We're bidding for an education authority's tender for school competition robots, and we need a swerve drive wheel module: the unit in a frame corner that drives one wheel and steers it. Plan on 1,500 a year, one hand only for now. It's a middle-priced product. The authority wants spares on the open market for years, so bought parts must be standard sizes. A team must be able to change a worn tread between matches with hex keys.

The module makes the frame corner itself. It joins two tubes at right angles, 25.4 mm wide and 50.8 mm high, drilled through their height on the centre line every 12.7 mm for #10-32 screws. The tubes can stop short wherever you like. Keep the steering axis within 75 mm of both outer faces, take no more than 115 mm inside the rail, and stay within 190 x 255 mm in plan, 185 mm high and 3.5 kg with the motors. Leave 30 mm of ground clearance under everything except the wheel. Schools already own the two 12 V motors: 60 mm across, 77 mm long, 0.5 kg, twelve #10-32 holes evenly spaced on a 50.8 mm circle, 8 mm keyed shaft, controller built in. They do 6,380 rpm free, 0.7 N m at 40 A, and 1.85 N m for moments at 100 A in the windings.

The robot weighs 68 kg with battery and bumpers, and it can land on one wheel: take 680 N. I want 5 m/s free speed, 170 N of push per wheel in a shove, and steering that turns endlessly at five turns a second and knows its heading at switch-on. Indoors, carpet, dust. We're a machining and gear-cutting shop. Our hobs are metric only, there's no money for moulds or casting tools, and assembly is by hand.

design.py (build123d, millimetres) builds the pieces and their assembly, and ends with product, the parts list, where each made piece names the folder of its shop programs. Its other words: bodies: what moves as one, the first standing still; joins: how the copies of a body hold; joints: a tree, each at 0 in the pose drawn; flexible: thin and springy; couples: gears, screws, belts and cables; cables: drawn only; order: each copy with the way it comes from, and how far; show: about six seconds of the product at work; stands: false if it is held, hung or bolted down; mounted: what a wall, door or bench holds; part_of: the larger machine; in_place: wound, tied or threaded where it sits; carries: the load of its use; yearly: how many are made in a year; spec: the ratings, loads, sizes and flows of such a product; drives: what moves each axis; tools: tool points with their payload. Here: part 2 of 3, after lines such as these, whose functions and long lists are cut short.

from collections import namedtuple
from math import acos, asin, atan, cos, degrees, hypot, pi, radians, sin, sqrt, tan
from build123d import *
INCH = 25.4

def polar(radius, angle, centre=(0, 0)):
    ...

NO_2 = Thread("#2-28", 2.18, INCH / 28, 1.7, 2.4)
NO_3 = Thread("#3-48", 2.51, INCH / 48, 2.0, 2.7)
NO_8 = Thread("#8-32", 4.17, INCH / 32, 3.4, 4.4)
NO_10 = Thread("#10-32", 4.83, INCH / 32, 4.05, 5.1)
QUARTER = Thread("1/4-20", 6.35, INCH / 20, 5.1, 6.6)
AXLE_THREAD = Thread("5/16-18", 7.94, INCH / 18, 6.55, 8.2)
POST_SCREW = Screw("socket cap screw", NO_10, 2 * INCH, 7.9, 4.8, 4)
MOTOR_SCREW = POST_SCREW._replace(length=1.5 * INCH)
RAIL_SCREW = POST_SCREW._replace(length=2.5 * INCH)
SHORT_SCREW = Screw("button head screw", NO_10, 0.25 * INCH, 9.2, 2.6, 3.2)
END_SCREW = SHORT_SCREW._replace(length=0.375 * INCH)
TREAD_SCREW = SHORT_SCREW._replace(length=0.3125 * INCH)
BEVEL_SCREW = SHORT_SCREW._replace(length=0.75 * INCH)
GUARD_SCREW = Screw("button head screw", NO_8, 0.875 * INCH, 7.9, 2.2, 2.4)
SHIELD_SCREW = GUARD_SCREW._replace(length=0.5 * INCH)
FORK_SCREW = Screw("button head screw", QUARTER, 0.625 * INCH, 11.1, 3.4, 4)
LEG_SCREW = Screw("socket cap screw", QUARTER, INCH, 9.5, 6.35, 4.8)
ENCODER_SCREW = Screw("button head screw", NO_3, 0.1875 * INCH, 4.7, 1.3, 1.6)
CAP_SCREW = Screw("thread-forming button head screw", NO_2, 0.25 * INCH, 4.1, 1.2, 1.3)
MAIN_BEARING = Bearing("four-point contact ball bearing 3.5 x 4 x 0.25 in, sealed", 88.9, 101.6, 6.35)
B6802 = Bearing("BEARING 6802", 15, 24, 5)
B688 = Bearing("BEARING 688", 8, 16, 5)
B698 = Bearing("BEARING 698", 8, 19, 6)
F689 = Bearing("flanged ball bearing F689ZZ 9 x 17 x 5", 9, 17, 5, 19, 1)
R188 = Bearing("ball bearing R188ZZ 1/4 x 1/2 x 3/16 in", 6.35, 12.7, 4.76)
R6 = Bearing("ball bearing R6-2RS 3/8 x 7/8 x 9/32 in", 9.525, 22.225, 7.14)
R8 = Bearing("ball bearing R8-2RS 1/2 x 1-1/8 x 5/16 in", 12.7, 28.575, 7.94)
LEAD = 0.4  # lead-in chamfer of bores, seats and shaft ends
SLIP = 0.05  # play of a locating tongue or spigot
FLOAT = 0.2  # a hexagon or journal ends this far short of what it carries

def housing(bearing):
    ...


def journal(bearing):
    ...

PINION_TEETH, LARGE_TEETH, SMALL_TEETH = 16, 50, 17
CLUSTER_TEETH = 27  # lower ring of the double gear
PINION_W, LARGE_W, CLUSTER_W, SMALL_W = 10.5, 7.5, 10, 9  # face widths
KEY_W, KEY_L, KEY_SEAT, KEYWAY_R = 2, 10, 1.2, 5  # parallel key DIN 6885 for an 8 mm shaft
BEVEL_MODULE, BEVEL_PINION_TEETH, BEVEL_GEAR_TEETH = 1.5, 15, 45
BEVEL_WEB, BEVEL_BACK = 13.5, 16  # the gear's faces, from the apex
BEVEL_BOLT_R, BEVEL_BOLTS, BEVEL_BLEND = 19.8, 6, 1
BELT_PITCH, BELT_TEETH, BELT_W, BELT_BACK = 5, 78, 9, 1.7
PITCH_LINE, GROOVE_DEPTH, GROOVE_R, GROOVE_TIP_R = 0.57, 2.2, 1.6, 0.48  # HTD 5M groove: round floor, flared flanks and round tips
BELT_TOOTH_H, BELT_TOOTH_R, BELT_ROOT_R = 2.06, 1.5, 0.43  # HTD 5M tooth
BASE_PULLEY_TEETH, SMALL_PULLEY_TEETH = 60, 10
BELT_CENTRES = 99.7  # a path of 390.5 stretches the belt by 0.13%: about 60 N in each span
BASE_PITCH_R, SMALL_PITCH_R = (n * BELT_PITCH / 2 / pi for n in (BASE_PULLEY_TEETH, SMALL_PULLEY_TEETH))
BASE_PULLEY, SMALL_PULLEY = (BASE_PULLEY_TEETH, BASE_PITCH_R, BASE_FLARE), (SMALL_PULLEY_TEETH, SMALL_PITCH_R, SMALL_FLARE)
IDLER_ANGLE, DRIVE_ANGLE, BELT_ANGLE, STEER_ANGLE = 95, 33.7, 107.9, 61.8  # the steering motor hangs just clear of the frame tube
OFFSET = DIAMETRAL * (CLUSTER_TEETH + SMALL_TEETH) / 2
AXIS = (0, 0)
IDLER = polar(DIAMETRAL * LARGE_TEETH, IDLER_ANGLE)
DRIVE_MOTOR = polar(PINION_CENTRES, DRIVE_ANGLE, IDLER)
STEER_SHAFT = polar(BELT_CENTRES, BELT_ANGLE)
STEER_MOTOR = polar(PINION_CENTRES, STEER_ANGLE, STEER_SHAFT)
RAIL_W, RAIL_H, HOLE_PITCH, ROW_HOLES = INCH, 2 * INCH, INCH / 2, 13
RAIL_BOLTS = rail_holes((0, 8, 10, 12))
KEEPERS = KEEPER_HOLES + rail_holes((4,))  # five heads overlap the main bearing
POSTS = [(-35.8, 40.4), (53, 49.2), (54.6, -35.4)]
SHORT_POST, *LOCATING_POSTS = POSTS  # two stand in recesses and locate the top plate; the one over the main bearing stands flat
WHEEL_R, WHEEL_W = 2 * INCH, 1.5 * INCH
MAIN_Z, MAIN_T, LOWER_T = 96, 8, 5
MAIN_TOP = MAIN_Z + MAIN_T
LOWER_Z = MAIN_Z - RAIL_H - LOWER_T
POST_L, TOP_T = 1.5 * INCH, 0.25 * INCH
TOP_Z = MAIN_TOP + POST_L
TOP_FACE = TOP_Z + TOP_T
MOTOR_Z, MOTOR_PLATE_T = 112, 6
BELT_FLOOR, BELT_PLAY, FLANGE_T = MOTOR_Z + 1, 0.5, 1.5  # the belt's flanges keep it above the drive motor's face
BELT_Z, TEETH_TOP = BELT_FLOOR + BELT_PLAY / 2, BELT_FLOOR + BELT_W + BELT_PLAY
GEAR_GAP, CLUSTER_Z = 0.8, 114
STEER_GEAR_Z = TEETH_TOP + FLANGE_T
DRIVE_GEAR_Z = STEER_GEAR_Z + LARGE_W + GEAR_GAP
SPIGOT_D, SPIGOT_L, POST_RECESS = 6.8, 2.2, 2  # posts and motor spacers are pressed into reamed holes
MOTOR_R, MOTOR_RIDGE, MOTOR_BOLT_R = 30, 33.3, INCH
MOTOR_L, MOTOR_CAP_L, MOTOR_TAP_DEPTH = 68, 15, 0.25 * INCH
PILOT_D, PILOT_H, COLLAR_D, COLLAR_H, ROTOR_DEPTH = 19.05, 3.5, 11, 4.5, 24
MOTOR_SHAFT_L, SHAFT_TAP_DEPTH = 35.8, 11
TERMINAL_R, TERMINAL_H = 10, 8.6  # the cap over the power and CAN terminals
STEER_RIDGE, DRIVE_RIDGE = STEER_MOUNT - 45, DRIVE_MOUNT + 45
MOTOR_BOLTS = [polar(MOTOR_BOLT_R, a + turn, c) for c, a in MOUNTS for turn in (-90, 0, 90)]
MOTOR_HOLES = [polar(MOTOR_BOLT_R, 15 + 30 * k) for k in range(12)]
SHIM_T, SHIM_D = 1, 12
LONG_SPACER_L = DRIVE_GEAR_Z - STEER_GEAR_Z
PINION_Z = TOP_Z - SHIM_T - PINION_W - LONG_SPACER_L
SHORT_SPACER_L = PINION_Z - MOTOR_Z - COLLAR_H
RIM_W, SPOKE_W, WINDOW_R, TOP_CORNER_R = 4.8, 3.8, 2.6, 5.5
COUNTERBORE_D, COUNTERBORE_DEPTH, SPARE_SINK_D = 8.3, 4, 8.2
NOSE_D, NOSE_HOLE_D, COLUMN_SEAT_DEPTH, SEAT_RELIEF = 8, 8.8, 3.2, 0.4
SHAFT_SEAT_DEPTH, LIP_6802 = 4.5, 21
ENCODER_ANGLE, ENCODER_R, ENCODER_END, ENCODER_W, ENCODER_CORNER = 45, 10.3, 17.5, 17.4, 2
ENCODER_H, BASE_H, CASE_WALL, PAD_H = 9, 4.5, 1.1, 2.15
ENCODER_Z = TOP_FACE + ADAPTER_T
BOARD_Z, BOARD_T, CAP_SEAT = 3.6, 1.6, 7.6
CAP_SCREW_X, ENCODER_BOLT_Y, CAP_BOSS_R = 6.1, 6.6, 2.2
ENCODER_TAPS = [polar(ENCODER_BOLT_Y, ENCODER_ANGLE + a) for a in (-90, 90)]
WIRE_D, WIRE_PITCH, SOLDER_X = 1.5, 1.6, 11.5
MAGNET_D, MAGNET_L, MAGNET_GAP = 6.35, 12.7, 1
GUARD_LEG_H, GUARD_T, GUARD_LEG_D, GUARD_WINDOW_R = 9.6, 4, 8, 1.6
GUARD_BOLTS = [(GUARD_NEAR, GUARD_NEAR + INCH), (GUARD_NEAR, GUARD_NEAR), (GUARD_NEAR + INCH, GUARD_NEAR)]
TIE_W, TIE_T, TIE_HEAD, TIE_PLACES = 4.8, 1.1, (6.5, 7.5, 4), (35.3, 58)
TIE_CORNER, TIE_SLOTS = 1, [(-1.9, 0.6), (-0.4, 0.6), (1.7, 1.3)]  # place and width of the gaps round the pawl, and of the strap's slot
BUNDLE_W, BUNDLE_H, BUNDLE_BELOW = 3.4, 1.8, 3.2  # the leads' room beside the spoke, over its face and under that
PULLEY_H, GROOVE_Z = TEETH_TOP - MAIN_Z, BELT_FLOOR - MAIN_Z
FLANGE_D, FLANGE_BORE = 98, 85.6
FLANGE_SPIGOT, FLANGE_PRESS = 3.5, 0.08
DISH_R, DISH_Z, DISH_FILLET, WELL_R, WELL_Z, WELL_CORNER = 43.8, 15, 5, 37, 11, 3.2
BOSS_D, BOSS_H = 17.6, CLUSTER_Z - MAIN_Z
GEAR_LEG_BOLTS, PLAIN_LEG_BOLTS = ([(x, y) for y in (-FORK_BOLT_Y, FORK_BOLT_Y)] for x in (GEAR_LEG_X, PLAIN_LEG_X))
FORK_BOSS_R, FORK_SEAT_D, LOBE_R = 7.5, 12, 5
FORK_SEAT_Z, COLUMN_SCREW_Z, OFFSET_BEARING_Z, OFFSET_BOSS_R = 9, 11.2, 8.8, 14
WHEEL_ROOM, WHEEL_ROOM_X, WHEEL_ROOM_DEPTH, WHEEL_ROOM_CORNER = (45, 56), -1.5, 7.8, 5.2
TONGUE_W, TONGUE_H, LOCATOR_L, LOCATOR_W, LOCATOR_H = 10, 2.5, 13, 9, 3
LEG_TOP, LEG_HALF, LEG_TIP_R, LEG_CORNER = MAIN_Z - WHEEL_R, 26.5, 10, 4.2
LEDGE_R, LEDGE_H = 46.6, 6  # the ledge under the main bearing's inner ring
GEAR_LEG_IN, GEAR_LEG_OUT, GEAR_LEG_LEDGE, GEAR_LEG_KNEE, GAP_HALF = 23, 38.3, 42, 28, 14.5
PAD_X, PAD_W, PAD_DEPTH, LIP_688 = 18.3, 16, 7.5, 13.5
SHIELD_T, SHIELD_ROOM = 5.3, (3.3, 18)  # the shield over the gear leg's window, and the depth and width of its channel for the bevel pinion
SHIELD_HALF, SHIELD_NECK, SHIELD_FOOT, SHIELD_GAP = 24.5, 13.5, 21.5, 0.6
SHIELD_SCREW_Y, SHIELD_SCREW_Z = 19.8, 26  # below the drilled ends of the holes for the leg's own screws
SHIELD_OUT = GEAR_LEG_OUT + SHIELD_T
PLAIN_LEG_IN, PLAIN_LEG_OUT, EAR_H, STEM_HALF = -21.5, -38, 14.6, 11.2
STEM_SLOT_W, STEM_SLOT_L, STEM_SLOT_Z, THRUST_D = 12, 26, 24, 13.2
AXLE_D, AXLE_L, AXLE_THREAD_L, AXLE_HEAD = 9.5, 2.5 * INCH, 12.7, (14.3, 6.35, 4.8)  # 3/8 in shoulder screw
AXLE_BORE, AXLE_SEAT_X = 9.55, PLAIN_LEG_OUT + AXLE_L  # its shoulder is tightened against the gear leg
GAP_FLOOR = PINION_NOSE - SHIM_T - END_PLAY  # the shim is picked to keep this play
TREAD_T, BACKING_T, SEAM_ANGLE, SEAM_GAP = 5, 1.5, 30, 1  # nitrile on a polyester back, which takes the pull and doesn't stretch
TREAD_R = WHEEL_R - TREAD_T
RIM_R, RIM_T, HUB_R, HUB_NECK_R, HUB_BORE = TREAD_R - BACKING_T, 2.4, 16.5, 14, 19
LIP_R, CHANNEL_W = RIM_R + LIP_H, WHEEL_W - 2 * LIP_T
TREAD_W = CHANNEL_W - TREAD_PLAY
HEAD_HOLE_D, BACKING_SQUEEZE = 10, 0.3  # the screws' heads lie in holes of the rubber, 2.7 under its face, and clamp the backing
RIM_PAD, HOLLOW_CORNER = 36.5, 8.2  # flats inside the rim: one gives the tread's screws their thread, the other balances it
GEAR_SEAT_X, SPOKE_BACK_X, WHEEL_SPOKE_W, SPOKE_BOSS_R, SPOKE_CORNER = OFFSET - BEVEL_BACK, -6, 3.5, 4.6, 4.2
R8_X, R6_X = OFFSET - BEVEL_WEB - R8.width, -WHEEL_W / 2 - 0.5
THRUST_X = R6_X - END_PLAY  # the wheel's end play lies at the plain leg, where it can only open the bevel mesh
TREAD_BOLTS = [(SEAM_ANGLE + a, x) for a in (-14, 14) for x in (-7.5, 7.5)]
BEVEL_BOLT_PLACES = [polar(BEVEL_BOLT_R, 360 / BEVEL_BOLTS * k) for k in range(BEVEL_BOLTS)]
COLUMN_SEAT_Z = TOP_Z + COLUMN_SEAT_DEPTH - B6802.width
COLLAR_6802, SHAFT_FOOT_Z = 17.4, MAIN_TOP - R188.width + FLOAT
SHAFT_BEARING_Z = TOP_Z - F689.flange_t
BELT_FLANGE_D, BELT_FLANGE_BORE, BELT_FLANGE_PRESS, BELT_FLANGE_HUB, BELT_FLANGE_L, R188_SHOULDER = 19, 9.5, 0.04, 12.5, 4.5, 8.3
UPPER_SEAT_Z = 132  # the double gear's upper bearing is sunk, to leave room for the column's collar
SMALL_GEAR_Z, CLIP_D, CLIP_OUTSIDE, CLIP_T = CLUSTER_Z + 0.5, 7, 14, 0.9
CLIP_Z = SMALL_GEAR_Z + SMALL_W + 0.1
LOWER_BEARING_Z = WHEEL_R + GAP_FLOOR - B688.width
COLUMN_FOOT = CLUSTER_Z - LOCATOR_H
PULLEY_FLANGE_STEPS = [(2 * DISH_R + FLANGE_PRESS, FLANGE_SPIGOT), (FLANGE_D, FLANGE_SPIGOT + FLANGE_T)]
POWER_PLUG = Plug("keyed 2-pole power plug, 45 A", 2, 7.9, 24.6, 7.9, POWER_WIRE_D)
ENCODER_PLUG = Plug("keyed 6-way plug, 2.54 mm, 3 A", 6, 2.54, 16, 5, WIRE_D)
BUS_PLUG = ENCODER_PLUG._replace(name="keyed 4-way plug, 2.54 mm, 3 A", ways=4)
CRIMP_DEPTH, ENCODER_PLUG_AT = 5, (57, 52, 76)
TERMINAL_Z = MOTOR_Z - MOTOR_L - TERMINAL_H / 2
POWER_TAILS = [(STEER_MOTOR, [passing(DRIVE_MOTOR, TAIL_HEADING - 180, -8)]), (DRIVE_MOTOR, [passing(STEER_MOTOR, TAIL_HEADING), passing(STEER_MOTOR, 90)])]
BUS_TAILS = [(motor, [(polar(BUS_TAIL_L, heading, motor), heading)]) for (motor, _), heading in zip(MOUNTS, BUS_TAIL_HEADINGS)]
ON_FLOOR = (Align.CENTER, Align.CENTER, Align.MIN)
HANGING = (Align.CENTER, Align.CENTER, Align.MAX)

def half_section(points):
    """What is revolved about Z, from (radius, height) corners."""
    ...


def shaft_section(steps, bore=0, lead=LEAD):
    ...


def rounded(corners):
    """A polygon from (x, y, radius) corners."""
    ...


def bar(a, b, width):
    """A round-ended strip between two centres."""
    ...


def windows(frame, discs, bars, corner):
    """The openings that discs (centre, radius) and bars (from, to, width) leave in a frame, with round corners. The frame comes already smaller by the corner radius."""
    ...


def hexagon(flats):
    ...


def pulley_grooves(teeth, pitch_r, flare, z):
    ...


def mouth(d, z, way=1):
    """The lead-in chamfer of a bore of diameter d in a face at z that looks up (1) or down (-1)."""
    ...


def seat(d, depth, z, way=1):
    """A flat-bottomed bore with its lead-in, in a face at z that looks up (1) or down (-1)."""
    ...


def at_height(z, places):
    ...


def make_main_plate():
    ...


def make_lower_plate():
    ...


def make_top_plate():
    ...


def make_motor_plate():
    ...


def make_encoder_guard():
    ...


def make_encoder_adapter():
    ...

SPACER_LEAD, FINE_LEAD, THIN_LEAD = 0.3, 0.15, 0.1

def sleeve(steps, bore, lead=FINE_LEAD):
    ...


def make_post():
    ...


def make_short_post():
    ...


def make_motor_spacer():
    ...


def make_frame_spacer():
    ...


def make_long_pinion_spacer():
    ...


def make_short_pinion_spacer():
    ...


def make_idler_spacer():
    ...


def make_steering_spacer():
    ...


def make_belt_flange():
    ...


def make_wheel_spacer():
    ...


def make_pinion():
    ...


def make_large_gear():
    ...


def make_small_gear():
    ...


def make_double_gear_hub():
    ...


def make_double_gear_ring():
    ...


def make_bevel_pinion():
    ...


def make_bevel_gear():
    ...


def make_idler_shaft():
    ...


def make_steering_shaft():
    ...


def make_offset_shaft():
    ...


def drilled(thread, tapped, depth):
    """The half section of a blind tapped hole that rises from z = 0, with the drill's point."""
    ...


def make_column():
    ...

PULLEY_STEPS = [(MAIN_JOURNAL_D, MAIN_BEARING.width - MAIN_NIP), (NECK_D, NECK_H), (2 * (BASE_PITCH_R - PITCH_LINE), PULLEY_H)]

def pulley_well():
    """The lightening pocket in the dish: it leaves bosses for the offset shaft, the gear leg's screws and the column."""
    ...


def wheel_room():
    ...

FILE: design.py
def make_base_pulley():
    with BuildPart() as pulley:
        revolve(shaft_section(PULLEY_STEPS), Axis.Z)
        dish = rounded([(0, BOSS_H, 0), (BOSS_D / 2, BOSS_H, 0), (BOSS_D / 2, DISH_Z, 0), (DISH_R, DISH_Z, DISH_FILLET), (DISH_R, PULLEY_H, 0), (0, PULLEY_H, 0)])
        revolve(Plane.XZ * dish, Axis.Z, mode=Mode.SUBTRACT)
        extrude(Plane.XY.offset(WELL_Z) * pulley_well(), PULLEY_H, dir=(0, 0, 1), mode=Mode.SUBTRACT)
        extrude(wheel_room(), WHEEL_ROOM_DEPTH, mode=Mode.SUBTRACT)
        for bolts in (GEAR_LEG_BOLTS, PLAIN_LEG_BOLTS):  # slots for the legs' tongues
            extrude(bar(*bolts, TONGUE_W), TONGUE_H + FLOAT, mode=Mode.SUBTRACT)
        with BuildSketch(Plane.XY.offset(BOSS_H)):
            SlotOverall(LOCATOR_L, LOCATOR_W)
        extrude(amount=-LOCATOR_H - FLOAT, mode=Mode.SUBTRACT)
        with Locations((OFFSET, 0)):
            Hole(LIP_6802 / 2)
            add(seat(housing(B6802), OFFSET_BEARING_Z + B6802.width, 0, -1), mode=Mode.SUBTRACT)
        Hole(QUARTER.clear / 2)
        Cylinder(FORK_SEAT_D / 2, COLUMN_SCREW_Z, align=ON_FLOOR, mode=Mode.SUBTRACT)
        with Locations(*at_height(PULLEY_H, GEAR_LEG_BOLTS)):
            CounterBoreHole(QUARTER.clear / 2, FORK_SEAT_D / 2, PULLEY_H - FORK_SEAT_Z)
        with Locations(*PLAIN_LEG_BOLTS):
            Hole(QUARTER.d / 2)
        extrude(pulley_grooves(*BASE_PULLEY, GROOVE_Z), PULLEY_H - GROOVE_Z, mode=Mode.SUBTRACT)
        revolve(mouth(2 * DISH_R, PULLEY_H), Axis.Z, mode=Mode.SUBTRACT)
    return pulley.part


def make_pulley_flange():
    # The flange is pressed into the dish, so that a short cutter reaches the teeth from above
    return sleeve(PULLEY_FLANGE_STEPS, FLANGE_BORE, SPACER_LEAD)


def leg_outline(corners):
    """A leg seen along the axle: the right half's (y, z, radius) corners from the middle of the top, mirrored, and a round tip about the axle."""
    y, z, _ = corners[-1]
    touch = degrees(atan(z / y) - acos(LEG_TIP_R / hypot(y, z)))
    half = [*corners, (*polar(LEG_TIP_R, touch), 0)]
    with BuildSketch() as outline:
        add(rounded([(-y, z, r) for y, z, r in half] + half[::-1]))
        Circle(LEG_TIP_R)
    return outline.sketch


def gear_leg_outline():
    top = LEG_TOP + TONGUE_H
    return leg_outline([(GAP_HALF, GAP_FLOOR, LEG_CORNER), (GAP_HALF, top, 0), (LEG_HALF, top, 0), (LEG_HALF, GEAR_LEG_KNEE, LEG_TIP_R)])


def plain_leg_outline():
    top, ear = LEG_TOP + TONGUE_H, LEG_TOP - EAR_H
    return leg_outline([(LEG_HALF, top, 0), (LEG_HALF, ear, 1), (STEM_HALF, ear, LEG_CORNER)])


def bearing_pad():
    with BuildSketch() as pad:
        with Locations((0, GAP_FLOOR - PAD_DEPTH / 2)):
            RectangleRounded(PAD_W, PAD_DEPTH, 2)
    return pad.sketch


def stem_slot():
    return bar((0, STEM_SLOT_Z - (STEM_SLOT_L - STEM_SLOT_W) / 2), (0, STEM_SLOT_Z + (STEM_SLOT_L - STEM_SLOT_W) / 2), STEM_SLOT_W)


def leg_waste(bolts, out, way):
    """What is milled from a leg's blank: all round the tongue, outside the ledge, and under the ledge down to the outer face."""
    with BuildPart() as waste:
        with BuildSketch(Plane.XY.offset(LEG_TOP)):
            Circle(2 * LEDGE_R)
            add(bar(*bolts, TONGUE_W - SLIP), mode=Mode.SUBTRACT)
        extrude(amount=TONGUE_H)
        with BuildSketch(Plane.XY.offset(LEG_TOP)):
            Circle(2 * LEDGE_R)
            Circle(LEDGE_R, mode=Mode.SUBTRACT)
        extrude(amount=-LEDGE_H)
        with Locations((out + way * LEDGE_R / 2, 0, LEG_TOP - LEDGE_H)):
            Box(LEDGE_R, 2 * LEDGE_R, 2 * LEDGE_R, align=HANGING)
    return waste.part


LEG_TAP_DEPTH, LEG_DRILL_DEPTH = 12, 16


def make_gear_leg():
    with BuildPart() as leg:
        extrude(Plane.YZ.offset(GEAR_LEG_IN) * gear_leg_outline(), GEAR_LEG_LEDGE - GEAR_LEG_IN, dir=(1, 0, 0))
        extrude(Plane.YZ.offset(PAD_X) * bearing_pad(), GEAR_LEG_IN - PAD_X, dir=(1, 0, 0))
        add(leg_waste(GEAR_LEG_BOLTS, GEAR_LEG_OUT, 1), mode=Mode.SUBTRACT)
        with Locations((OFFSET, 0)):
            add(seat(housing(B688), B688.width, GAP_FLOOR), mode=Mode.SUBTRACT)
        with Locations((OFFSET, 0, GAP_FLOOR)):
            Cylinder(LIP_688 / 2, B688.width + SEAT_RELIEF, align=HANGING, mode=Mode.SUBTRACT)
        with BuildPart(mode=Mode.PRIVATE) as tapped:
            revolve(drilled(QUARTER, LEG_TAP_DEPTH, LEG_DRILL_DEPTH), Axis.Z)
        with Locations(*[Location(p, (180, 0, 0)) for p in at_height(LEG_TOP + TONGUE_H, GEAR_LEG_BOLTS)]):
            add(tapped.part, mode=Mode.SUBTRACT)
        with Locations(Plane.YZ):
            Hole(AXLE_THREAD.d / 2, GEAR_LEG_LEDGE)
            add(seat(AXLE_BORE, AXLE_SEAT_X - GEAR_LEG_IN, GEAR_LEG_IN, -1), mode=Mode.SUBTRACT)
        with Locations(*shield_places(GEAR_LEG_OUT)):
            Cylinder(NO_8.d / 2, GEAR_LEG_OUT - GEAR_LEG_IN, align=HANGING, mode=Mode.SUBTRACT)
    return leg.part


def shield_places(x):
    """The places of the shield's screws on a face at x, whose Z points outward."""
    return [Pos(x, y, SHIELD_SCREW_Z) * Rot(0, 90, 0) for y in (-SHIELD_SCREW_Y, SHIELD_SCREW_Y)]


def shield_outline():
    """Seen along the axle: wide below the leg's ledge, and narrow where it rises between the ledge's halves."""
    step, top = LEG_TOP - LEDGE_H - SHIELD_GAP, LEG_TOP - SHIELD_GAP
    half = [(SHIELD_HALF, SHIELD_FOOT, 4), (SHIELD_HALF, step, 2), (SHIELD_NECK, step, 2), (SHIELD_NECK, top, 2)]
    return rounded(half + [(-y, z, r) for y, z, r in half[::-1]])


def make_mesh_shield():
    depth, width = SHIELD_ROOM
    with BuildPart() as shield:
        extrude(Plane.YZ.offset(GEAR_LEG_OUT) * shield_outline(), SHIELD_T, dir=(1, 0, 0))
        with Locations((GEAR_LEG_OUT, 0, 0)):
            Box(depth, width, LEG_TOP, align=(Align.MIN, Align.CENTER, Align.MIN), mode=Mode.SUBTRACT)
        with Locations(*shield_places(SHIELD_OUT)):
            Cylinder(NO_8.clear / 2, SHIELD_T, align=HANGING, mode=Mode.SUBTRACT)
    return shield.part


def make_plain_leg():
    with BuildPart() as leg:
        extrude(Plane.YZ.offset(-LEDGE_R - 1) * plain_leg_outline(), LEDGE_R + 1 + PLAIN_LEG_IN, dir=(1, 0, 0))
        add(leg_waste(PLAIN_LEG_BOLTS, PLAIN_LEG_OUT, -1), mode=Mode.SUBTRACT)
        extrude(Plane.YZ * stem_slot(), LEDGE_R, dir=(-1, 0, 0), mode=Mode.SUBTRACT)
        with BuildSketch(Plane.YZ.offset(PLAIN_LEG_IN)):  # stops the inner ring of the wheel bearing
            Circle(THRUST_D / 2)
        extrude(amount=THRUST_X - PLAIN_LEG_IN)
        with Locations(Plane.YZ):
            add(seat(AXLE_BORE, LEDGE_R, PLAIN_LEG_OUT, -1), mode=Mode.SUBTRACT)
        with Locations(*at_height(LEG_TOP + TONGUE_H, PLAIN_LEG_BOLTS)):
            Hole(QUARTER.clear / 2, EAR_H + TONGUE_H + 1)
    return leg.part


# Wheel: its axle is Z, and the bevel gear lies on +Z

def inside_rim(inset):
    with BuildSketch() as room:
        Circle(RIM_R - RIM_T - inset)
        Rectangle(2 * (RIM_PAD - inset), 2 * RIM_R, rotation=SEAM_ANGLE, mode=Mode.INTERSECT)
    return room.sketch


def wheel_hollow():
    """The plain side, between the rim and the neck."""
    with BuildSketch() as hollow:
        add(windows(inside_rim(HOLLOW_CORNER), [], [], HOLLOW_CORNER))
        Circle(HUB_NECK_R, mode=Mode.SUBTRACT)
    return hollow.sketch


def wheel_windows():
    spokes = [(AXIS, polar(RIM_R, 360 / BEVEL_BOLTS * k), WHEEL_SPOKE_W) for k in range(BEVEL_BOLTS)]
    return windows(inside_rim(SPOKE_CORNER), [(AXIS, HUB_R)] + [(p, SPOKE_BOSS_R) for p in BEVEL_BOLT_PLACES], spokes, SPOKE_CORNER)


def on_rim(angle, z, radius):
    """A place on the wheel whose Z points outward."""
    return Rot(0, 0, angle) * Pos(radius, 0, z) * Rot(0, 90, 0)


def make_wheel_hub():
    half, inner = WHEEL_W / 2, RIM_R - RIM_T
    lip = [(RIM_R, CHANNEL_W / 2), (LIP_R, CHANNEL_W / 2), (LIP_R, half - LEAD), (LIP_R - LEAD, half)]
    with BuildPart() as hub:
        revolve(half_section([(0, -half), *[(r, -z) for r, z in lip[::-1]], *lip, (inner, half), (inner, GEAR_SEAT_X), (0, GEAR_SEAT_X)]), Axis.Z)
        extrude(Plane.XY.offset(SPOKE_BACK_X) * wheel_hollow(), half, dir=(0, 0, -1), mode=Mode.SUBTRACT)
        extrude(Plane.XY.offset(SPOKE_BACK_X) * wheel_windows(), WHEEL_W, dir=(0, 0, 1), mode=Mode.SUBTRACT)
        Hole(HUB_BORE / 2)
        add(seat(housing(R8), GEAR_SEAT_X - R8_X, GEAR_SEAT_X), mode=Mode.SUBTRACT)
        add(seat(housing(R6), R6_X + R6.width + half, -half, -1), mode=Mode.SUBTRACT)
        with Locations(*BEVEL_BOLT_PLACES):
            Hole(NO_10.d / 2)
        with Locations(*[on_rim(a, z, RIM_R) for a, z in TREAD_BOLTS]):
            Hole(NO_10.d / 2, RIM_R - RIM_PAD)
    return hub.part


def tread_layer(inside, thick, hole_d):
    """A strip, punched flat and wrapped round the rim, so that its holes close a little toward the inside."""
    middle = inside + thick / 2
    with BuildPart() as hole:
        for r in (inside - 1, inside + thick + 1):
            with BuildSketch(Plane.XY.offset(r)):
                Ellipse(hole_d / 2, r * hole_d / 2 / middle)
        loft(ruled=True)
    with BuildPart() as layer:
        with BuildSketch(Plane.XZ.rotated((0, 0, SEAM_ANGLE + SEAM_GAP / 2))):
            with Locations((middle, 0)):
                Rectangle(thick, TREAD_W)
        revolve(axis=Axis.Z, revolution_arc=360 - SEAM_GAP)
        with Locations(*[on_rim(a, z, 0) for a, z in TREAD_BOLTS]):
            add(hole.part, mode=Mode.SUBTRACT)
    return layer.part


TREAD, BACKING = (TREAD_R, TREAD_T, HEAD_HOLE_D), (RIM_R, BACKING_T, NO_10.clear)


def make_tread():
    return tread_layer(*TREAD)


def make_tread_backing():
    return tread_layer(*BACKING)


# Bought parts

def make_screw(screw):
    r, head_r, high = screw.thread.d / 2, screw.head_d / 2, screw.head_h
    with BuildPart() as part:
        with BuildSketch(Plane.XZ):
            with BuildLine():
                Polyline((0, high), (0, -screw.length), (0.8 * r, -screw.length), (r, 0.2 * r - screw.length), (r, 0), (head_r, 0))
                if "button" in screw.kind:
                    Line((head_r, 0), (head_r, 0.15 * high))
                    RadiusArc((head_r, 0.15 * high), (0.45 * head_r, high), -1.2 * head_r)
                    Line((0.45 * head_r, high), (0, high))
                else:
                    Polyline((head_r, 0), (head_r, 0.9 * high), (head_r - 0.1 * high, high), (0, high))
            make_face()
        revolve(axis=Axis.Z)
        extrude(Plane.XY.offset(high) * hexagon(screw.key), -0.65 * high, mode=Mode.SUBTRACT)
        revolve(half_section([(0, high), (0.6 * screw.key, high), (0, high - 0.35 * screw.key)]), Axis.Z, mode=Mode.SUBTRACT)  # the socket's countersunk mouth
    return part.part


def make_axle():
    head_d, head_h, key = AXLE_HEAD
    with BuildPart() as axle:
        Cylinder(head_d / 2, head_h, align=ON_FLOOR)
        Cylinder(AXLE_D / 2, AXLE_L, align=HANGING)
        Cylinder(AXLE_THREAD.d / 2, AXLE_L + AXLE_THREAD_L, align=HANGING)
        chamfer(axle.edges().filter_by(GeomType.CIRCLE).group_by(Axis.Z)[0] + axle.edges().filter_by(GeomType.CIRCLE).group_by(Axis.Z)[-1], 2 * LEAD)
        extrude(Plane.XY.offset(head_h) * hexagon(key), -0.65 * head_h, mode=Mode.SUBTRACT)
    return axle.part


def race_r(bearing):
    return (bearing.bore + 0.32 * (bearing.d - bearing.bore)) / 2


def raceway(bearing, play=0):
    """The inner ring's groove, in which the balls run, from the bottom up."""
    r, middle, depth = race_r(bearing) + play, bearing.width / 2, 0.06 * (bearing.d - bearing.bore)
    return [(r, middle - 2 * depth), (r - depth, middle - depth), (r - depth, middle + depth), (r, middle + 2 * depth)]


def make_inner_ring(bearing):
    r, w, c = bearing.bore / 2, bearing.width, 0.2
    with BuildPart() as ring:
        revolve(half_section([(r, c), (r + c, 0), (race_r(bearing), 0), *raceway(bearing), (race_r(bearing), w), (r + c, w), (r, w - c)]), Axis.Z)
    return ring.part


def make_outer_ring(bearing):
    """The outer ring with its balls and sunk seals."""
    inner, r, w, c, sunk = race_r(bearing) + SLIP, bearing.d / 2, bearing.width, 0.2, 0.3
    land = r - 0.1 * (bearing.d - bearing.bore)
    with BuildPart() as ring:
        revolve(half_section([(inner, sunk), (land, sunk), (land, 0), (r - c, 0), (r, c), (r, w - c), (r - c, w), (land, w), (land, w - sunk), (inner, w - sunk),
                              *raceway(bearing, SLIP)[::-1]]), Axis.Z)
        if bearing.flange_d:
            revolve(half_section([(land, 0), (bearing.flange_d / 2, 0), (bearing.flange_d / 2, bearing.flange_t), (land, bearing.flange_t)]), Axis.Z)
    return ring.part


def motor_outline(inset=0):
    touch = degrees(acos(MOTOR_R / MOTOR_RIDGE))
    r = MOTOR_R - inset
    with BuildSketch() as outline:
        Circle(r)
        Polygon(polar(r, -touch), (r * MOTOR_RIDGE / MOTOR_R, 0), polar(r, touch), AXIS, align=None)
    return outline.sketch


def make_motor():
    with BuildPart() as case:
        extrude(motor_outline(), -MOTOR_L)
        chamfer(case.edges().group_by(Axis.Z)[0] + case.edges().group_by(Axis.Z)[-1], LEAD)
        with BuildSketch(Plane.XY.offset(MOTOR_CAP_L - MOTOR_L)):  # the seam of the controller's cap
            Circle(MOTOR_RIDGE + 1)
            add(motor_outline(0.5), mode=Mode.SUBTRACT)
        extrude(amount=1, mode=Mode.SUBTRACT)
        Cylinder(PILOT_D / 2, PILOT_H, align=ON_FLOOR)
        with Locations((0, 0, -MOTOR_L)):
            Cylinder(TERMINAL_R, TERMINAL_H, align=HANGING)
        with Locations((0, 0, PILOT_H)):
            Cylinder((COLLAR_D + SLIP) / 2, PILOT_H + ROTOR_DEPTH + SLIP, align=HANGING, mode=Mode.SUBTRACT)
        with Locations(*MOTOR_HOLES):
            Cylinder(NO_10.d / 2, MOTOR_TAP_DEPTH, align=HANGING, mode=Mode.SUBTRACT)
    return case.part


def make_motor_shaft():
    with BuildPart() as shaft:
        Cylinder(journal(B698) / 2, MOTOR_SHAFT_L, align=ON_FLOOR)
        chamfer(shaft.edges().sort_by(Axis.Z)[-1], LEAD)
        with Locations((0, 0, COLLAR_H)):
            Cylinder(COLLAR_D / 2, COLLAR_H + ROTOR_DEPTH, align=HANGING)
        with Locations((B698.bore / 2 - KEY_SEAT, 0, PINION_Z - MOTOR_Z)):
            Box(KEY_W, KEY_W, LONG_SPACER_L + PINION_W, align=(Align.MIN, Align.CENTER, Align.MIN), mode=Mode.SUBTRACT)
        with Locations((0, 0, MOTOR_SHAFT_L)):
            Cylinder(NO_10.d / 2, SHAFT_TAP_DEPTH, align=HANGING, mode=Mode.SUBTRACT)
    return shaft.part


def make_key():
    with BuildPart() as key:
        with Locations((B698.bore / 2 - KEY_SEAT, 0)):
            Box(KEY_W, KEY_W, KEY_L, align=(Align.MIN, Align.CENTER, Align.MIN))
    return key.part


def make_shim():
    with BuildPart() as shim:
        Cylinder(SHIM_D / 2, SHIM_T, align=ON_FLOOR)
        Hole((B688.bore + SLIP) / 2)
    return shim.part


def make_clip():
    with BuildPart() as clip:
        with BuildSketch():
            Circle(CLIP_OUTSIDE / 2)
            Circle(CLIP_D / 2, mode=Mode.SUBTRACT)
            Rectangle(CLIP_OUTSIDE, 0.85 * CLIP_D, align=(Align.MIN, Align.CENTER), mode=Mode.SUBTRACT)
        extrude(amount=CLIP_T)
    return clip.part


def make_magnet():
    with BuildPart() as magnet:
        Cylinder(MAGNET_D / 2, MAGNET_L, align=ON_FLOOR)
        chamfer(magnet.edges().filter_by(GeomType.CIRCLE), 0.2)
    return magnet.part


BELT_WRAP = 90 - degrees(asin((BASE_PITCH_R - SMALL_PITCH_R) / BELT_CENTRES))  # half the wrap on the small pulley


def belt_line(outward=0):
    """The belt's pitch line, or one beside it, counter-clockwise from the back of the base pulley."""
    large, small, far = BASE_PITCH_R + outward, SMALL_PITCH_R + outward, (BELT_CENTRES, 0)
    with BuildLine() as line:
        CenterArc(AXIS, large, 180, 180 - BELT_WRAP)
        Line(polar(large, -BELT_WRAP), polar(small, -BELT_WRAP, far))
        CenterArc(far, small, -BELT_WRAP, 2 * BELT_WRAP)
        Line(polar(small, BELT_WRAP, far), polar(large, BELT_WRAP))
        CenterArc(AXIS, large, BELT_WRAP, 180 - BELT_WRAP)
    return Wire(line.edges())


def belt_tooth():
    """A round tooth on the inside of the belt, whose pitch line runs along X, with a fillet at each root."""
    centre = PITCH_LINE + BELT_TOOTH_H - BELT_TOOTH_R
    with BuildSketch() as tooth:
        Rectangle(BELT_PITCH - 0.6, 2 * PITCH_LINE)
        with Locations((0, centre)):
            Circle(BELT_TOOTH_R)
        fillet([v for v in tooth.vertices() if abs(v.Y - PITCH_LINE) < 0.01 and abs(v.X) < BELT_TOOTH_R], BELT_ROOT_R)
    return tooth.sketch


def make_belt():
    pitch_line = belt_line()
    places = [Location(pitch_line @ (k / BELT_TEETH), (0, 0, Vector(1, 0).get_signed_angle(pitch_line % (k / BELT_TEETH), Vector(0, 0, 1)))) for k in range(BELT_TEETH)]
    with BuildPart() as belt:
        with BuildSketch():
            add(Face(belt_line(BELT_BACK - PITCH_LINE)))
            add(Face(belt_line(-PITCH_LINE)), mode=Mode.SUBTRACT)
            with Locations(*places):
                add(belt_tooth())
        extrude(amount=BELT_W, dir=(0, 0, 1))
    return belt.part


def encoder_outline(inset=0):
    with BuildSketch() as outline:
        Circle(ENCODER_R - inset)
        with Locations(((ENCODER_END - inset) / 2, 0)):
            RectangleRounded(ENCODER_END - inset, ENCODER_W - 2 * inset, ENCODER_CORNER - inset)
    return outline.sketch


BOARD_POSTS = [(-7.4, 0), (14.6, -6), (14.6, 6)]
SOLDER_HOLES = [(SOLDER_X, WIRE_PITCH * (2.5 - k)) for k in range(6)]


def make_encoder_base():
    with BuildPart() as base:
        extrude(encoder_outline(), BASE_H)
        extrude(Plane.XY.offset(CASE_WALL) * encoder_outline(CASE_WALL), BASE_H, mode=Mode.SUBTRACT)
        with Locations((0, -ENCODER_BOLT_Y), (0, ENCODER_BOLT_Y)):
            Cylinder(ENCODER_SCREW.head_d / 2, PAD_H, align=ON_FLOOR)
            Hole(NO_3.clear / 2)
        with Locations(*BOARD_POSTS):
            Cylinder(1.2, BOARD_Z, align=ON_FLOOR)
        with Locations((CAP_SCREW_X, 0)):
            Cylinder(CAP_BOSS_R, BOARD_Z, align=ON_FLOOR)
        with Locations((CAP_SCREW_X, 0, BOARD_Z)):
            Cylinder(NO_2.drill / 2, BOARD_Z - 0.5, align=HANGING, mode=Mode.SUBTRACT)
    return base.part


def make_encoder_board():
    with BuildPart() as board:
        extrude(encoder_outline(CASE_WALL + 0.1), BOARD_T)
        Box(4, 4, 1, align=HANGING)  # the angle sensor, over the magnet
        for x, y, size in ((-1.8, 0, (5, 5, 1)), (-6.6, 0, (1.6, 1.6, 0.8)), (-0.5, 5.8, (3, 3, 1)), (-0.5, -5.8, (3, 2.5, 1.2))):  # processor, status light, CAN driver, regulator
            with Locations((x, y, BOARD_T)):
                Box(*size, align=ON_FLOOR)
        with Locations((CAP_SCREW_X, 0)):
            Hole(NO_2.clear / 2)
        with Locations(*SOLDER_HOLES):
            Hole(0.5)
    return board.part


def make_encoder_cap():
    high, board = ENCODER_H - BASE_H, BOARD_Z + BOARD_T - BASE_H
    with BuildPart() as cap:
        extrude(encoder_outline(), high)
        chamfer(cap.edges().group_by(Axis.Z)[-1], LEAD)
        extrude(encoder_outline(CASE_WALL), high - CASE_WALL, mode=Mode.SUBTRACT)
        with Locations((CAP_SCREW_X, 0, board)):
            Cylinder(CAP_BOSS_R + CASE_WALL, high - board, align=ON_FLOOR)
        with Locations((CAP_SCREW_X, 0, high)):
            CounterBoreHole(NO_2.clear / 2, CAP_BOSS_R + 0.2, ENCODER_H - CAP_SEAT)
        with Locations((ENCODER_END, 0)):  # the leads' way out
            Box(4 * CASE_WALL, len(SOLDER_HOLES) * WIRE_PITCH + 0.6, board + WIRE_PITCH + 0.4, align=ON_FLOOR, mode=Mode.SUBTRACT)
    return cap.part


def make_cable_tie():
    """A strap round a spoke that runs along X, and round the leads that lie on and beside it."""
    side, top = SPOKE_W / 2, TOP_T + BUNDLE_H
    far, middle = -side - BUNDLE_W, -BUNDLE_W / 2
    with BuildPart() as tie:
        with BuildSketch(Plane.YZ) as strap:
            Polygon((-side, 0), (side, 0), (side, top), (far, top), (far, TOP_T - BUNDLE_BELOW), align=None)
            inside = strap.face()
            offset(amount=TIE_T)
            add(inside, mode=Mode.SUBTRACT)
        extrude(amount=TIE_W / 2, both=True)
        with BuildSketch(Plane.XY.offset(top + 0.1)):
            with Locations((0, middle)):
                RectangleRounded(*TIE_HEAD[:2], TIE_CORNER)
        extrude(amount=TIE_HEAD[2])
        for place, width in TIE_SLOTS:
            with Locations((0, middle + place, top + TIE_HEAD[2] + 0.1)):
                Box(TIE_W, width, 2, mode=Mode.SUBTRACT)
    return tie.part


def plug_ways(plug):
    return [plug.pitch * (k - (plug.ways - 1) / 2) for k in range(plug.ways)]


def make_plug(plug):
    """The leads enter from below, in a row along Y; a rib keys the mating end."""
    with BuildPart() as housing:
        Box(plug.thick, plug.ways * plug.pitch + 0.6, plug.length, align=ON_FLOOR)
        chamfer(housing.edges().group_by(Axis.Z)[-1], LEAD)
        with Locations((plug.thick / 2, plug.pitch / 2, plug.length - 1)):
            Box(1.6, 1.2, plug.length / 2, align=HANGING)
        with Locations([(0, y) for y in plug_ways(plug)]):
            Cylinder(plug.wire / 2 + 0.1, CRIMP_DEPTH, align=ON_FLOOR, mode=Mode.SUBTRACT)
        with Locations([(0, y, plug.length) for y in plug_ways(plug)]):
            Box(0.6 * plug.pitch, 0.6 * plug.pitch, plug.length / 3, align=HANGING, mode=Mode.SUBTRACT)
    return housing.part


def meshed(turn, teeth, mate_teeth, direction):
    """How far a gear is turned to mesh with one that is turned so, from which it lies in that direction."""
    return direction + 180 + 180 / mate_teeth + (direction - turn) * teeth / mate_teeth


def standing(place, z, turn=0):
    return Location((*place, z), (0, 0, turn))


def inverted(place, z, turn=0):
    return standing(place, z, turn) * Rot(180, 0, 0)


def on_tail(way):
    entry, heading = way[-1]
    return standing(entry, TERMINAL_Z, heading) * Rot(0, 90, 0)


# How the gears stand
HUB_TURN = meshed(0, SMALL_TEETH, CLUSTER_TEETH, 180)
RING_TURN = 168
IDLER_TURN = meshed(RING_TURN, LARGE_TEETH, LARGE_TEETH, IDLER_ANGLE) - 8 * 360 / LARGE_TEETH
DRIVE_TURN = meshed(IDLER_TURN, LARGE_TEETH, PINION_TEETH, DRIVE_ANGLE)
STEER_SHAFT_TURN = BELT_ANGLE + 180
STEER_TURN = meshed(STEER_SHAFT_TURN, LARGE_TEETH, PINION_TEETH, STEER_ANGLE)
TIE_ANGLE = degrees(atan(POSTS[1][1] / POSTS[1][0]))

if __name__ == "__main__":
    def rings(bearing):
        return make_outer_ring(bearing), make_inner_ring(bearing)

    main_outer, main_inner = rings(MAIN_BEARING)
    outer_6802, inner_6802 = rings(B6802)
    outer_688, inner_688 = rings(B688)
    outer_698, inner_698 = rings(B698)
    outer_689, inner_689 = rings(F689)
    outer_r188, inner_r188 = rings(R188)
    outer_r6, inner_r6 = rings(R6)
    outer_r8, inner_r8 = rings(R8)
    post, motor_spacer, long_spacer, short_spacer = make_post(), make_motor_spacer(), make_long_pinion_spacer(), make_short_pinion_spacer()
    motor, motor_shaft, key, pinion, large_gear, tie = make_motor(), make_motor_shaft(), make_key(), make_pinion(), make_large_gear(), make_cable_tie()

    post_screw, motor_screw, rail_screw, short_screw, end_screw, bevel_screw, guard_screw, fork_screw, leg_screw, encoder_screw, tread_screw = map(
        make_screw, (POST_SCREW, MOTOR_SCREW, RAIL_SCREW, SHORT_SCREW, END_SCREW, BEVEL_SCREW, GUARD_SCREW, FORK_SCREW, LEG_SCREW, ENCODER_SCREW, TREAD_SCREW))

    frame_spacer, shim, power_plug, bus_plug = make_frame_spacer(), make_shim(), make_plug(POWER_PLUG), make_plug(BUS_PLUG)
    shield_screw = make_screw(SHIELD_SCREW)

    offset_axis = (OFFSET, 0)
    wheel = Pos(0, 0, WHEEL_R) * Rot(0, 90, 0)
    encoder = standing(AXIS, ENCODER_Z, ENCODER_ANGLE)
    gear_shafts = (STEER_SHAFT, IDLER)
    rotors = ((STEER_MOTOR, STEER_TURN), (DRIVE_MOTOR, DRIVE_TURN))
    pinions = [standing(place, z, turn) for (place, turn), z in zip(rotors, (PINION_Z, PINION_Z + LONG_SPACER_L))]
    seats_6802 = [Pos(OFFSET, 0, MAIN_Z + OFFSET_BEARING_Z), Pos(0, 0, CLUSTER_Z), Pos(0, 0, UPPER_SEAT_Z), Pos(0, 0, COLUMN_SEAT_Z)]

    assembly = Compound(children=[
        Pos(0, 0, MAIN_Z) * make_main_plate(),  # Main plate-1
        Pos(0, 0, LOWER_Z) * make_lower_plate(),  # Lower plate-1
        *[standing(p, MAIN_Z - RAIL_H) * frame_spacer for p in RAIL_BOLTS],  # Frame spacer
        *[inverted(p, LOWER_Z) * rail_screw for p in RAIL_BOLTS],  # Rail screw
        Pos(0, 0, TOP_Z) * make_top_plate(),  # Top plate-1
        *[standing(p, MAIN_TOP - POST_RECESS) * post for p in LOCATING_POSTS],  # Post
        standing(SHORT_POST, MAIN_TOP) * make_short_post(),  # Short post-1
        *[standing(p, TOP_FACE - COUNTERBORE_DEPTH) * post_screw for p in POSTS],  # Post screw
        Pos(0, 0, MOTOR_Z) * make_motor_plate(),  # Motor plate-1
        *[standing(p, MOTOR_Z + MOTOR_PLATE_T - SPIGOT_L) * motor_spacer for p in MOTOR_BOLTS],  # Motor spacer
        *[standing(p, TOP_FACE - COUNTERBORE_DEPTH) * motor_screw for p in MOTOR_BOLTS],  # Motor screw
        standing(STEER_MOTOR, MOTOR_Z, STEER_RIDGE) * motor,  # Motor-1
        standing(DRIVE_MOTOR, MOTOR_Z, DRIVE_RIDGE) * motor,  # Motor-2
        *[standing(p, MOTOR_Z, turn) * motor_shaft for p, turn in rotors],  # Motor shaft
        *[place * Pos(0, 0, (PINION_W - KEY_L) / 2) * key for place in pinions],  # Key
        *[place * pinion for place in pinions],  # Pinion
        standing(STEER_MOTOR, PINION_Z + PINION_W) * long_spacer,  # Long pinion spacer-1
        standing(DRIVE_MOTOR, PINION_Z) * long_spacer,  # Long pinion spacer-2
        *[standing(p, PINION_Z - SHORT_SPACER_L) * short_spacer for p, _ in rotors],  # Short pinion spacer
        *[standing(p, TOP_Z - SHIM_T) * shim for p, _ in rotors],  # Pinion shim
        *[standing(p, TOP_Z) * outer_698 for p, _ in rotors],  # Pinion bearing outer
        *[standing(p, TOP_Z) * inner_698 for p, _ in rotors],  # Pinion bearing inner
        *[standing(p, TOP_Z + B698.width) * end_screw for p, _ in rotors],  # End screw
        standing(STEER_SHAFT, SHAFT_FOOT_Z, STEER_SHAFT_TURN) * make_steering_shaft(),  # Steering shaft-1
        standing(STEER_SHAFT, BELT_FLOOR - BELT_FLANGE_L) * make_belt_flange(),  # Belt flange-1
        standing(STEER_SHAFT, STEER_GEAR_Z, STEER_SHAFT_TURN) * large_gear,  # Large gear-1
        standing(STEER_SHAFT, STEER_GEAR_Z + LARGE_W) * make_steering_spacer(),  # Steering spacer-1
        standing(IDLER, SHAFT_FOOT_Z, IDLER_TURN) * make_idler_shaft(),  # Idler shaft-1
        standing(IDLER, DRIVE_GEAR_Z, IDLER_TURN) * large_gear,  # Large gear-2
        standing(IDLER, DRIVE_GEAR_Z + LARGE_W) * make_idler_spacer(),  # Idler spacer-1
        *[standing(p, MAIN_TOP - R188.width) * outer_r188 for p in gear_shafts],  # Foot bearing outer
        *[standing(p, MAIN_TOP - R188.width) * inner_r188 for p in gear_shafts],  # Foot bearing inner
        *[standing(p, SHAFT_BEARING_Z) * outer_689 for p in gear_shafts],  # Head bearing outer
        *[standing(p, SHAFT_BEARING_Z) * inner_689 for p in gear_shafts],  # Head bearing inner
        standing(AXIS, BELT_Z, BELT_ANGLE) * make_belt(),  # Belt-1
        Pos(0, 0, MAIN_Z) * main_outer,  # Main bearing outer-1
        Pos(0, 0, MAIN_Z) * main_inner,  # Main bearing inner-1
        *[inverted(p, MAIN_Z) * short_screw for p in KEEPERS],  # Keeper screw
        Pos(0, 0, MAIN_Z) * make_base_pulley(),  # Base pulley-1
        Pos(0, 0, TEETH_TOP - FLANGE_SPIGOT) * make_pulley_flange(),  # Pulley flange-1
        Pos(0, 0, COLUMN_FOOT) * make_column(),  # Column-1
        inverted(AXIS, MAIN_Z + COLUMN_SCREW_Z) * fork_screw,  # Column screw-1
        Pos(0, 0, ENCODER_Z - MAGNET_GAP - MAGNET_L) * make_magnet(),  # Magnet-1
        *[place * outer_6802 for place in seats_6802],  # Thin bearing outer
        *[place * inner_6802 for place in seats_6802],  # Thin bearing inner
        standing(AXIS, CLUSTER_Z, HUB_TURN) * make_double_gear_hub(),  # Double gear hub-1
        standing(AXIS, DRIVE_GEAR_Z, RING_TURN) * make_double_gear_ring(),  # Double gear ring-1
        standing(offset_axis, LOWER_BEARING_Z) * make_offset_shaft(),  # Offset shaft-1
        standing(offset_axis, SMALL_GEAR_Z) * make_small_gear(),  # Small gear-1
        standing(offset_axis, CLIP_Z, 180) * make_clip(),  # E-clip-1
        inverted(offset_axis, WHEEL_R, 180) * make_bevel_pinion(),  # Bevel pinion-1
        standing(offset_axis, WHEEL_R + GAP_FLOOR) * shim,  # Bevel shim-1
        standing(offset_axis, LOWER_BEARING_Z) * outer_688,  # Leg bearing outer-1
        standing(offset_axis, LOWER_BEARING_Z) * inner_688,  # Leg bearing inner-1
        Pos(0, 0, WHEEL_R) * make_gear_leg(),  # Gear leg-1
        *[standing(p, MAIN_Z + FORK_SEAT_Z) * fork_screw for p in GEAR_LEG_BOLTS],  # Gear leg screw
        Pos(0, 0, WHEEL_R) * make_mesh_shield(),  # Mesh shield-1
        *[Pos(0, 0, WHEEL_R) * place * shield_screw for place in shield_places(SHIELD_OUT)],  # Shield screw
        Pos(0, 0, WHEEL_R) * make_plain_leg(),  # Plain leg-1
        *[inverted(p, MAIN_Z - EAR_H) * leg_screw for p in PLAIN_LEG_BOLTS],  # Plain leg screw
        wheel * inverted(AXIS, PLAIN_LEG_OUT) * make_axle(),  # Axle-1
        wheel * Pos(0, 0, R6_X + R6.width) * make_wheel_spacer(),  # Wheel spacer-1
        wheel * Pos(0, 0, R8_X) * outer_r8,  # Gear side bearing outer-1
        wheel * Pos(0, 0, R8_X) * inner_r8,  # Gear side bearing inner-1
        wheel * Pos(0, 0, R6_X) * outer_r6,  # Plain side bearing outer-1
        wheel * Pos(0, 0, R6_X) * inner_r6,  # Plain side bearing inner-1
        wheel * make_wheel_hub(),  # Wheel hub-1
        wheel * make_tread_backing(),  # Tread backing-1
        wheel * make_tread(),  # Tread-1
        *[wheel * on_rim(a, z, TREAD_R - BACKING_SQUEEZE) * tread_screw for a, z in TREAD_BOLTS],  # Tread screw
        wheel * Pos(0, 0, OFFSET) * make_bevel_gear(),  # Bevel gear-1
        *[wheel * standing(p, OFFSET - BEVEL_WEB) * bevel_screw for p in BEVEL_BOLT_PLACES],  # Bevel screw
        Pos(0, 0, TOP_FACE) * make_encoder_adapter(),  # Encoder adapter-1
        encoder * make_encoder_base(),  # Encoder base-1
        *[standing(p, ENCODER_Z + PAD_H) * encoder_screw for p in ENCODER_TAPS],  # Encoder screw
        encoder * Pos(0, 0, BOARD_Z) * make_encoder_board(),  # Encoder board-1
        encoder * Pos(0, 0, BASE_H) * make_encoder_cap(),  # Encoder cap-1
        encoder * Pos(CAP_SCREW_X, 0, CAP_SEAT) * make_screw(CAP_SCREW),  # Cap screw-1
        Pos(0, 0, ENCODER_Z) * make_encoder_guard(),  # Encoder guard-1
        *[standing(p, ENCODER_Z + GUARD_LEG_H + GUARD_T) * guard_screw for p in GUARD_BOLTS],  # Guard screw
        *[standing(polar(r, TIE_ANGLE), TOP_Z, TIE_ANGLE) * tie for r in TIE_PLACES],  # Cable tie
        *[on_tail(way) * power_plug for _, way in POWER_TAILS],  # Power plug
        *[on_tail(way) * bus_plug for _, way in BUS_TAILS],  # Bus plug
        inverted(ENCODER_PLUG_AT[:2], ENCODER_PLUG_AT[2]) * make_plug(ENCODER_PLUG),  # Encoder plug-1
    ])


def made(name, material, finish):
    return {name: {"folder": name.lower().replace(" ", "_"), "material": material, "finish": finish}}


def male(thread, start, end):
    return {"male": True, "d": thread.d, "pitch": round(thread.pitch, 3), "from": [0, 0, start], "to": [0, 0, end]}


def female(thread, place, top, depth):
    return {"male": False, "d": thread.d, "pitch": round(thread.pitch, 3), "from": [*place, top], "to": [*place, top - depth]}


def bought_screw(name, screw, finish="blackened steel"):
    thread = male(screw.thread, 0, -screw.length)
    if "forming" in screw.kind:
        thread["pitch"] *= -1
    return {name: {"bought": f"{screw.kind} {screw.thread.name} x {screw.length / INCH:g} in", "material": "alloy steel", "finish": finish, "threads": [thread]}}


def bought_bearing(name, bearing, outer="steel"):
    return {f"{name} {ring}": {"bought": bearing.name, "material": "bearing steel", "finish": finish} for ring, finish in (("outer", outer), ("inner", "stainless steel"))}


def copies(name, count):
    return [f"{name}-{k + 1}" for k in range(count)]


def both_rings(name, number=1):
    return [f"{name} outer-{number}", f"{name} inner-{number}"]


UP, DOWN = [0, 0, 1], [0, 0, -1]
ALL_POSTS = [*copies("Post", len(LOCATING_POSTS)), "Short post-1"]


def put(names, way=UP, travel=60):
    return {"put": [names] if isinstance(names, str) else names, "from": way, "travel": travel}


def upright(name, on, place, z):
    return {"name": name, "type": "hinge", "on": on, "moves": name, "at": [*place, z], "axis": UP}


def rotor(n):
    return [f"{name}-{n}" for name in ("Motor shaft", "Key", "Pinion", "Long pinion spacer", "Short pinion spacer", "Pinion shim", "Pinion bearing inner", "End screw")]


def motor_steps(n, turn, stack):
    on_shaft = [put(f"{name}-{n}", [*polar(1, turn), 0] if name == "Key" else UP, 35) for name in stack]
    return [{"group": f"motor {n}", "steps": [{"put": [f"Motor-{n}", f"Motor shaft-{n}"]}, *on_shaft]}, put(f"@motor {n}", DOWN, 70),
            put(both_rings("Pinion bearing", n), UP, 20), put(copies("Motor screw", 3 * n)[-3:], UP, 50)]


PLATE, SOFT_ALLOY, GEAR_STEEL, SHAFT_STEEL = "aluminium 7075-T6", "aluminium 6061-T6", "case-hardening steel 16MnCr5", "alloy steel 42CrMo4"
ACETAL, NITRILE, POLYESTER = "acetal (POM)", "rubber NBR", "fabric"
MOTOR = "brushless motor 12 V, 60 mm, with built-in CAN controller and rotor encoder, 6380 rpm, 4.69 N m at stall, 40 A"
ALONG_AXLE, AGAINST_AXLE = [1, 0, 0], [-1, 0, 0]
STEER_RATIO = LARGE_TEETH / PINION_TEETH * BASE_PULLEY_TEETH / SMALL_PULLEY_TEETH
DRIVE_RATIO = LARGE_TEETH / PINION_TEETH * SMALL_TEETH / CLUSTER_TEETH * BEVEL_GEAR_TEETH / BEVEL_PINION_TEETH
MOTOR_RATED, MOTOR_RPM = 0.7, 6380  # N m at 40 A; free speed
STEER_LIMIT, DRIVE_LIMIT = MOTOR_RATED, 1.85  # N m at the controllers' limits, 40 A and 100 A in the windings; the belt then pulls 275 N at most
STAGE_EFFICIENCY = 0.97
CORNER_KG = 17  # a quarter of a robot with battery and bumpers


def drive(joint, n, ratio, stages, limit):
    gain = ratio * STAGE_EFFICIENCY ** stages
    return {"joint": joint, "by": [f"Motor-{n}", f"Motor shaft-{n}"], "rated": round(MOTOR_RATED * gain, 1), "peak": round(limit * gain, 1),
            "speed": round(MOTOR_RPM * 6 / ratio), "brake": False}


# Leads

RED, BLACK, YELLOW, GREEN = "#b5231d rubber", "black rubber", "#d2b410 rubber", "#12694e rubber"


def lead(colour, d, stations):
    return {"d": d, "finish": colour, "through": [["frame", [round(v, 2) for v in place], [round(v, 3) for v in way]] for place, way in stations]}


def station(place, z, heading, dip=0, left=0, up=0):
    """A point of a lead and its direction there. The lead lies so far to the left of and above the middle of its bundle."""
    frame = standing(place, z, heading) * Rot(0, dip, 0)
    return (frame * Pos(0, left, up)).position, frame.x_axis.direction


def at_terminal(motor, heading, left):
    """Where a lead leaves a motor's terminal cap."""
    return station(polar(sqrt(TERMINAL_R ** 2 - left ** 2), heading, motor), TERMINAL_Z, heading, 0, left)


def pigtail(motor, way, plug, colours):
    """From a motor's terminals into a plug"""
    entry, last = way[-1]
    way = [*way, (polar(CRIMP_DEPTH, last, entry), last)]
    return [lead(colour, plug.wire, [at_terminal(motor, way[0][1], left), *[station(place, TERMINAL_Z, heading, 0, left) for place, heading in way]])
            for colour, left in zip(colours, plug_ways(plug))]


HALF_PITCH = WIRE_PITCH / 2
BUNDLE_WAY = [((52.7, 41.2), TOP_Z - 0.5, -10, 85), ((58.7, 44), 127, 85, 50), ((59, 53), 115, 90, 70),
              ((57.5, 59), MAIN_Z + 3, 0, 90)]  # down, round the post and past the main plate: place, height, heading, dip
BULGE = 3.2

# The encoder's leads, pad by pad: colour; place in the first tie, from the spoke's face; column and row in the bundle; way of the plug
ENCODER_LEADS = [(RED, (-2.8, -0.8), (1, -1), 5), (YELLOW, (-0.8, 0.9), (1, 1), 3), (YELLOW, (-2.4, 0.9), (-1, 1), 2),
                 (GREEN, (0.8, 0.9), (1, 0), 4), (GREEN, (-4, 0.9), (-1, 0), 1), (BLACK, (-4.4, -0.8), (-1, -1), 0)]


def encoder_lead(pad, colour, tied, lane, way):
    left, up = lane[0] * HALF_PITCH, lane[1] * WIRE_PITCH
    first, second = ([polar(r + end * TIE_W / 2, TIE_ANGLE) for end in (-1, 1)] for r in TIE_PLACES)
    stations = [station(polar(r, ENCODER_ANGLE), ENCODER_Z + BOARD_Z + BOARD_T + WIRE_D / 2, ENCODER_ANGLE, 0, pad[1]) for r in (pad[0], ENCODER_END)]
    stations += [station(place, TOP_FACE, TIE_ANGLE, 0, *tied) for place in first]
    stations += [station(polar(sum(TIE_PLACES) / 2, TIE_ANGLE), TOP_FACE, TIE_ANGLE, 0, tied[0] - BULGE, tied[1])]
    stations += [station(place, TOP_FACE - 0.7, TIE_ANGLE, 0, left - (SPOKE_W + BUNDLE_W) / 2, up) for place in second]
    stations += [station(*point, left, up) for point in BUNDLE_WAY]
    *plug, plug_z = ENCODER_PLUG_AT
    stations += [station(plug, z, 0, 90, plug_ways(ENCODER_PLUG)[way]) for z in (plug_z + 1, plug_z - CRIMP_DEPTH)]
    return lead(colour, WIRE_D, stations)


product = {
    "name": "Narrow corner swerve module",
    "yearly": 1500,
    "pieces": {
        **made("Main plate", PLATE, "aluminium"),
        **made("Lower plate", PLATE, "aluminium"),
        **made("Top plate", PLATE, "aluminium"),
        **made("Motor plate", PLATE, "aluminium"),
        **made("Encoder guard", PLATE, "aluminium"),
        **made("Encoder adapter", PLATE, "aluminium"),
        **made("Post", PLATE, "black anodised aluminium"),
        **made("Short post", PLATE, "black anodised aluminium"),
        **made("Motor spacer", PLATE, "black anodised aluminium"),
        **made("Frame spacer", SOFT_ALLOY, "black anodised aluminium"),
        **made("Long pinion spacer", SOFT_ALLOY, "black anodised aluminium"),
        **made("Short pinion spacer", SOFT_ALLOY, "black anodised aluminium"),
        **made("Idler spacer", ACETAL, "black plastic"),
        **made("Steering spacer", ACETAL, "black plastic"),
        **made("Belt flange", SOFT_ALLOY, "aluminium"),
        **made("Pulley flange", SOFT_ALLOY, "aluminium"),
        **made("Wheel spacer", PLATE, "aluminium"),
        **made("Pinion", GEAR_STEEL, "blackened steel"),
        **made("Large gear", GEAR_STEEL, "blackened steel"),
        **made("Small gear", GEAR_STEEL, "blackened steel"),
        **made("Double gear hub", GEAR_STEEL, "blackened steel"),
        **made("Double gear ring", GEAR_STEEL, "blackened steel"),
        **made("Bevel pinion", GEAR_STEEL, "blackened steel"),
        **made("Bevel gear", GEAR_STEEL, "blackened steel"),
        **made("Idler shaft", PLATE, "aluminium"),
        **made("Steering shaft", PLATE, "aluminium"),
        **made("Offset shaft", SHAFT_STEEL, "blackened steel"),
        **made("Column", PLATE, "aluminium"),
        **made("Base pulley", PLATE, "aluminium"),
        **made("Gear leg", PLATE, "aluminium"),
        **made("Mesh shield", PLATE, "aluminium"),
        **made("Plain leg", PLATE, "aluminium"),
        **made("Wheel hub", SOFT_ALLOY, "aluminium"),
        # The two layers of tread belting are cut one by one and cemented together, so that the screws' holes are stepped
        **made("Tread", NITRILE, "black rubber"),
        **made("Tread backing", POLYESTER, "black fabric"),
        "Motor": {"bought": MOTOR, "material": "aluminium", "finish": "#1c1d21 paint", "grams": 470, "threads": [female(NO_10, p, 0, MOTOR_TAP_DEPTH) for p in MOTOR_HOLES]},
        "Motor shaft": {"bought": MOTOR, "material": "steel", "finish": "steel", "grams": 30, "threads": [female(NO_10, AXIS, MOTOR_SHAFT_L, SHAFT_TAP_DEPTH)]},
        "Key": {"bought": "parallel key DIN 6885 2 x 2 x 10", "material": "steel", "finish": "steel"},
        "Belt": {"bought": "toothed belt HTD 390-5M-9", "material": "rubber CR", "finish": "black rubber", "grams": 14},
        "E-clip": {"bought": "DIN6799 7", "finish": "blackened steel"},
        "Bevel shim": {"bought": "shim washer 8 x 12 x 1", "material": "steel", "finish": "steel"},
        "Pinion shim": {"bought": "shim washer 8 x 12 x 1", "material": "steel", "finish": "steel"},
        "Magnet": {"bought": "neodymium magnet 1/4 x 1/2 in, polarised across its diameter", "material": "steel", "finish": "nickel", "grams": 3},
        "Axle": {"bought": "shoulder screw 3/8 x 2.5 in, 5/16-18", "material": "alloy steel", "finish": "blackened steel", "threads": [male(AXLE_THREAD, -AXLE_L, -AXLE_L - AXLE_THREAD_L)]},
        "Encoder base": {"bought": "housing base of a CANcoder magnetic encoder", "material": "PC", "finish": "clear", "grams": 1},
        "Encoder board": {"bought": "circuit board of a CANcoder magnetic encoder, 12 bit, 12 V 60 mA", "material": "FR4", "finish": "#3a3a42 plastic", "grams": 2},
        "Encoder cap": {"bought": "housing cap of a CANcoder magnetic encoder", "material": "PC", "finish": "clear", "grams": 1},
        "Cable tie": {"bought": "cable tie 4.8 mm", "material": "PA6", "finish": "black plastic", "grams": 0.5, "flexible": True},
        "Power plug": {"bought": POWER_PLUG.name, "material": "PC", "finish": "red plastic", "grams": 5},
        "Encoder plug": {"bought": ENCODER_PLUG.name, "material": "PA6", "finish": "black plastic", "grams": 1.5},
        "Bus plug": {"bought": BUS_PLUG.name, "material": "PA6", "finish": "black plastic", "grams": 1},
        **bought_bearing("Main bearing", MAIN_BEARING),
        **bought_bearing("Thin bearing", B6802),
        **bought_bearing("Leg bearing", B688),
        **bought_bearing("Pinion bearing", B698, "blackened steel"),
        **bought_bearing("Head bearing", F689),
        **bought_bearing("Foot bearing", R188),
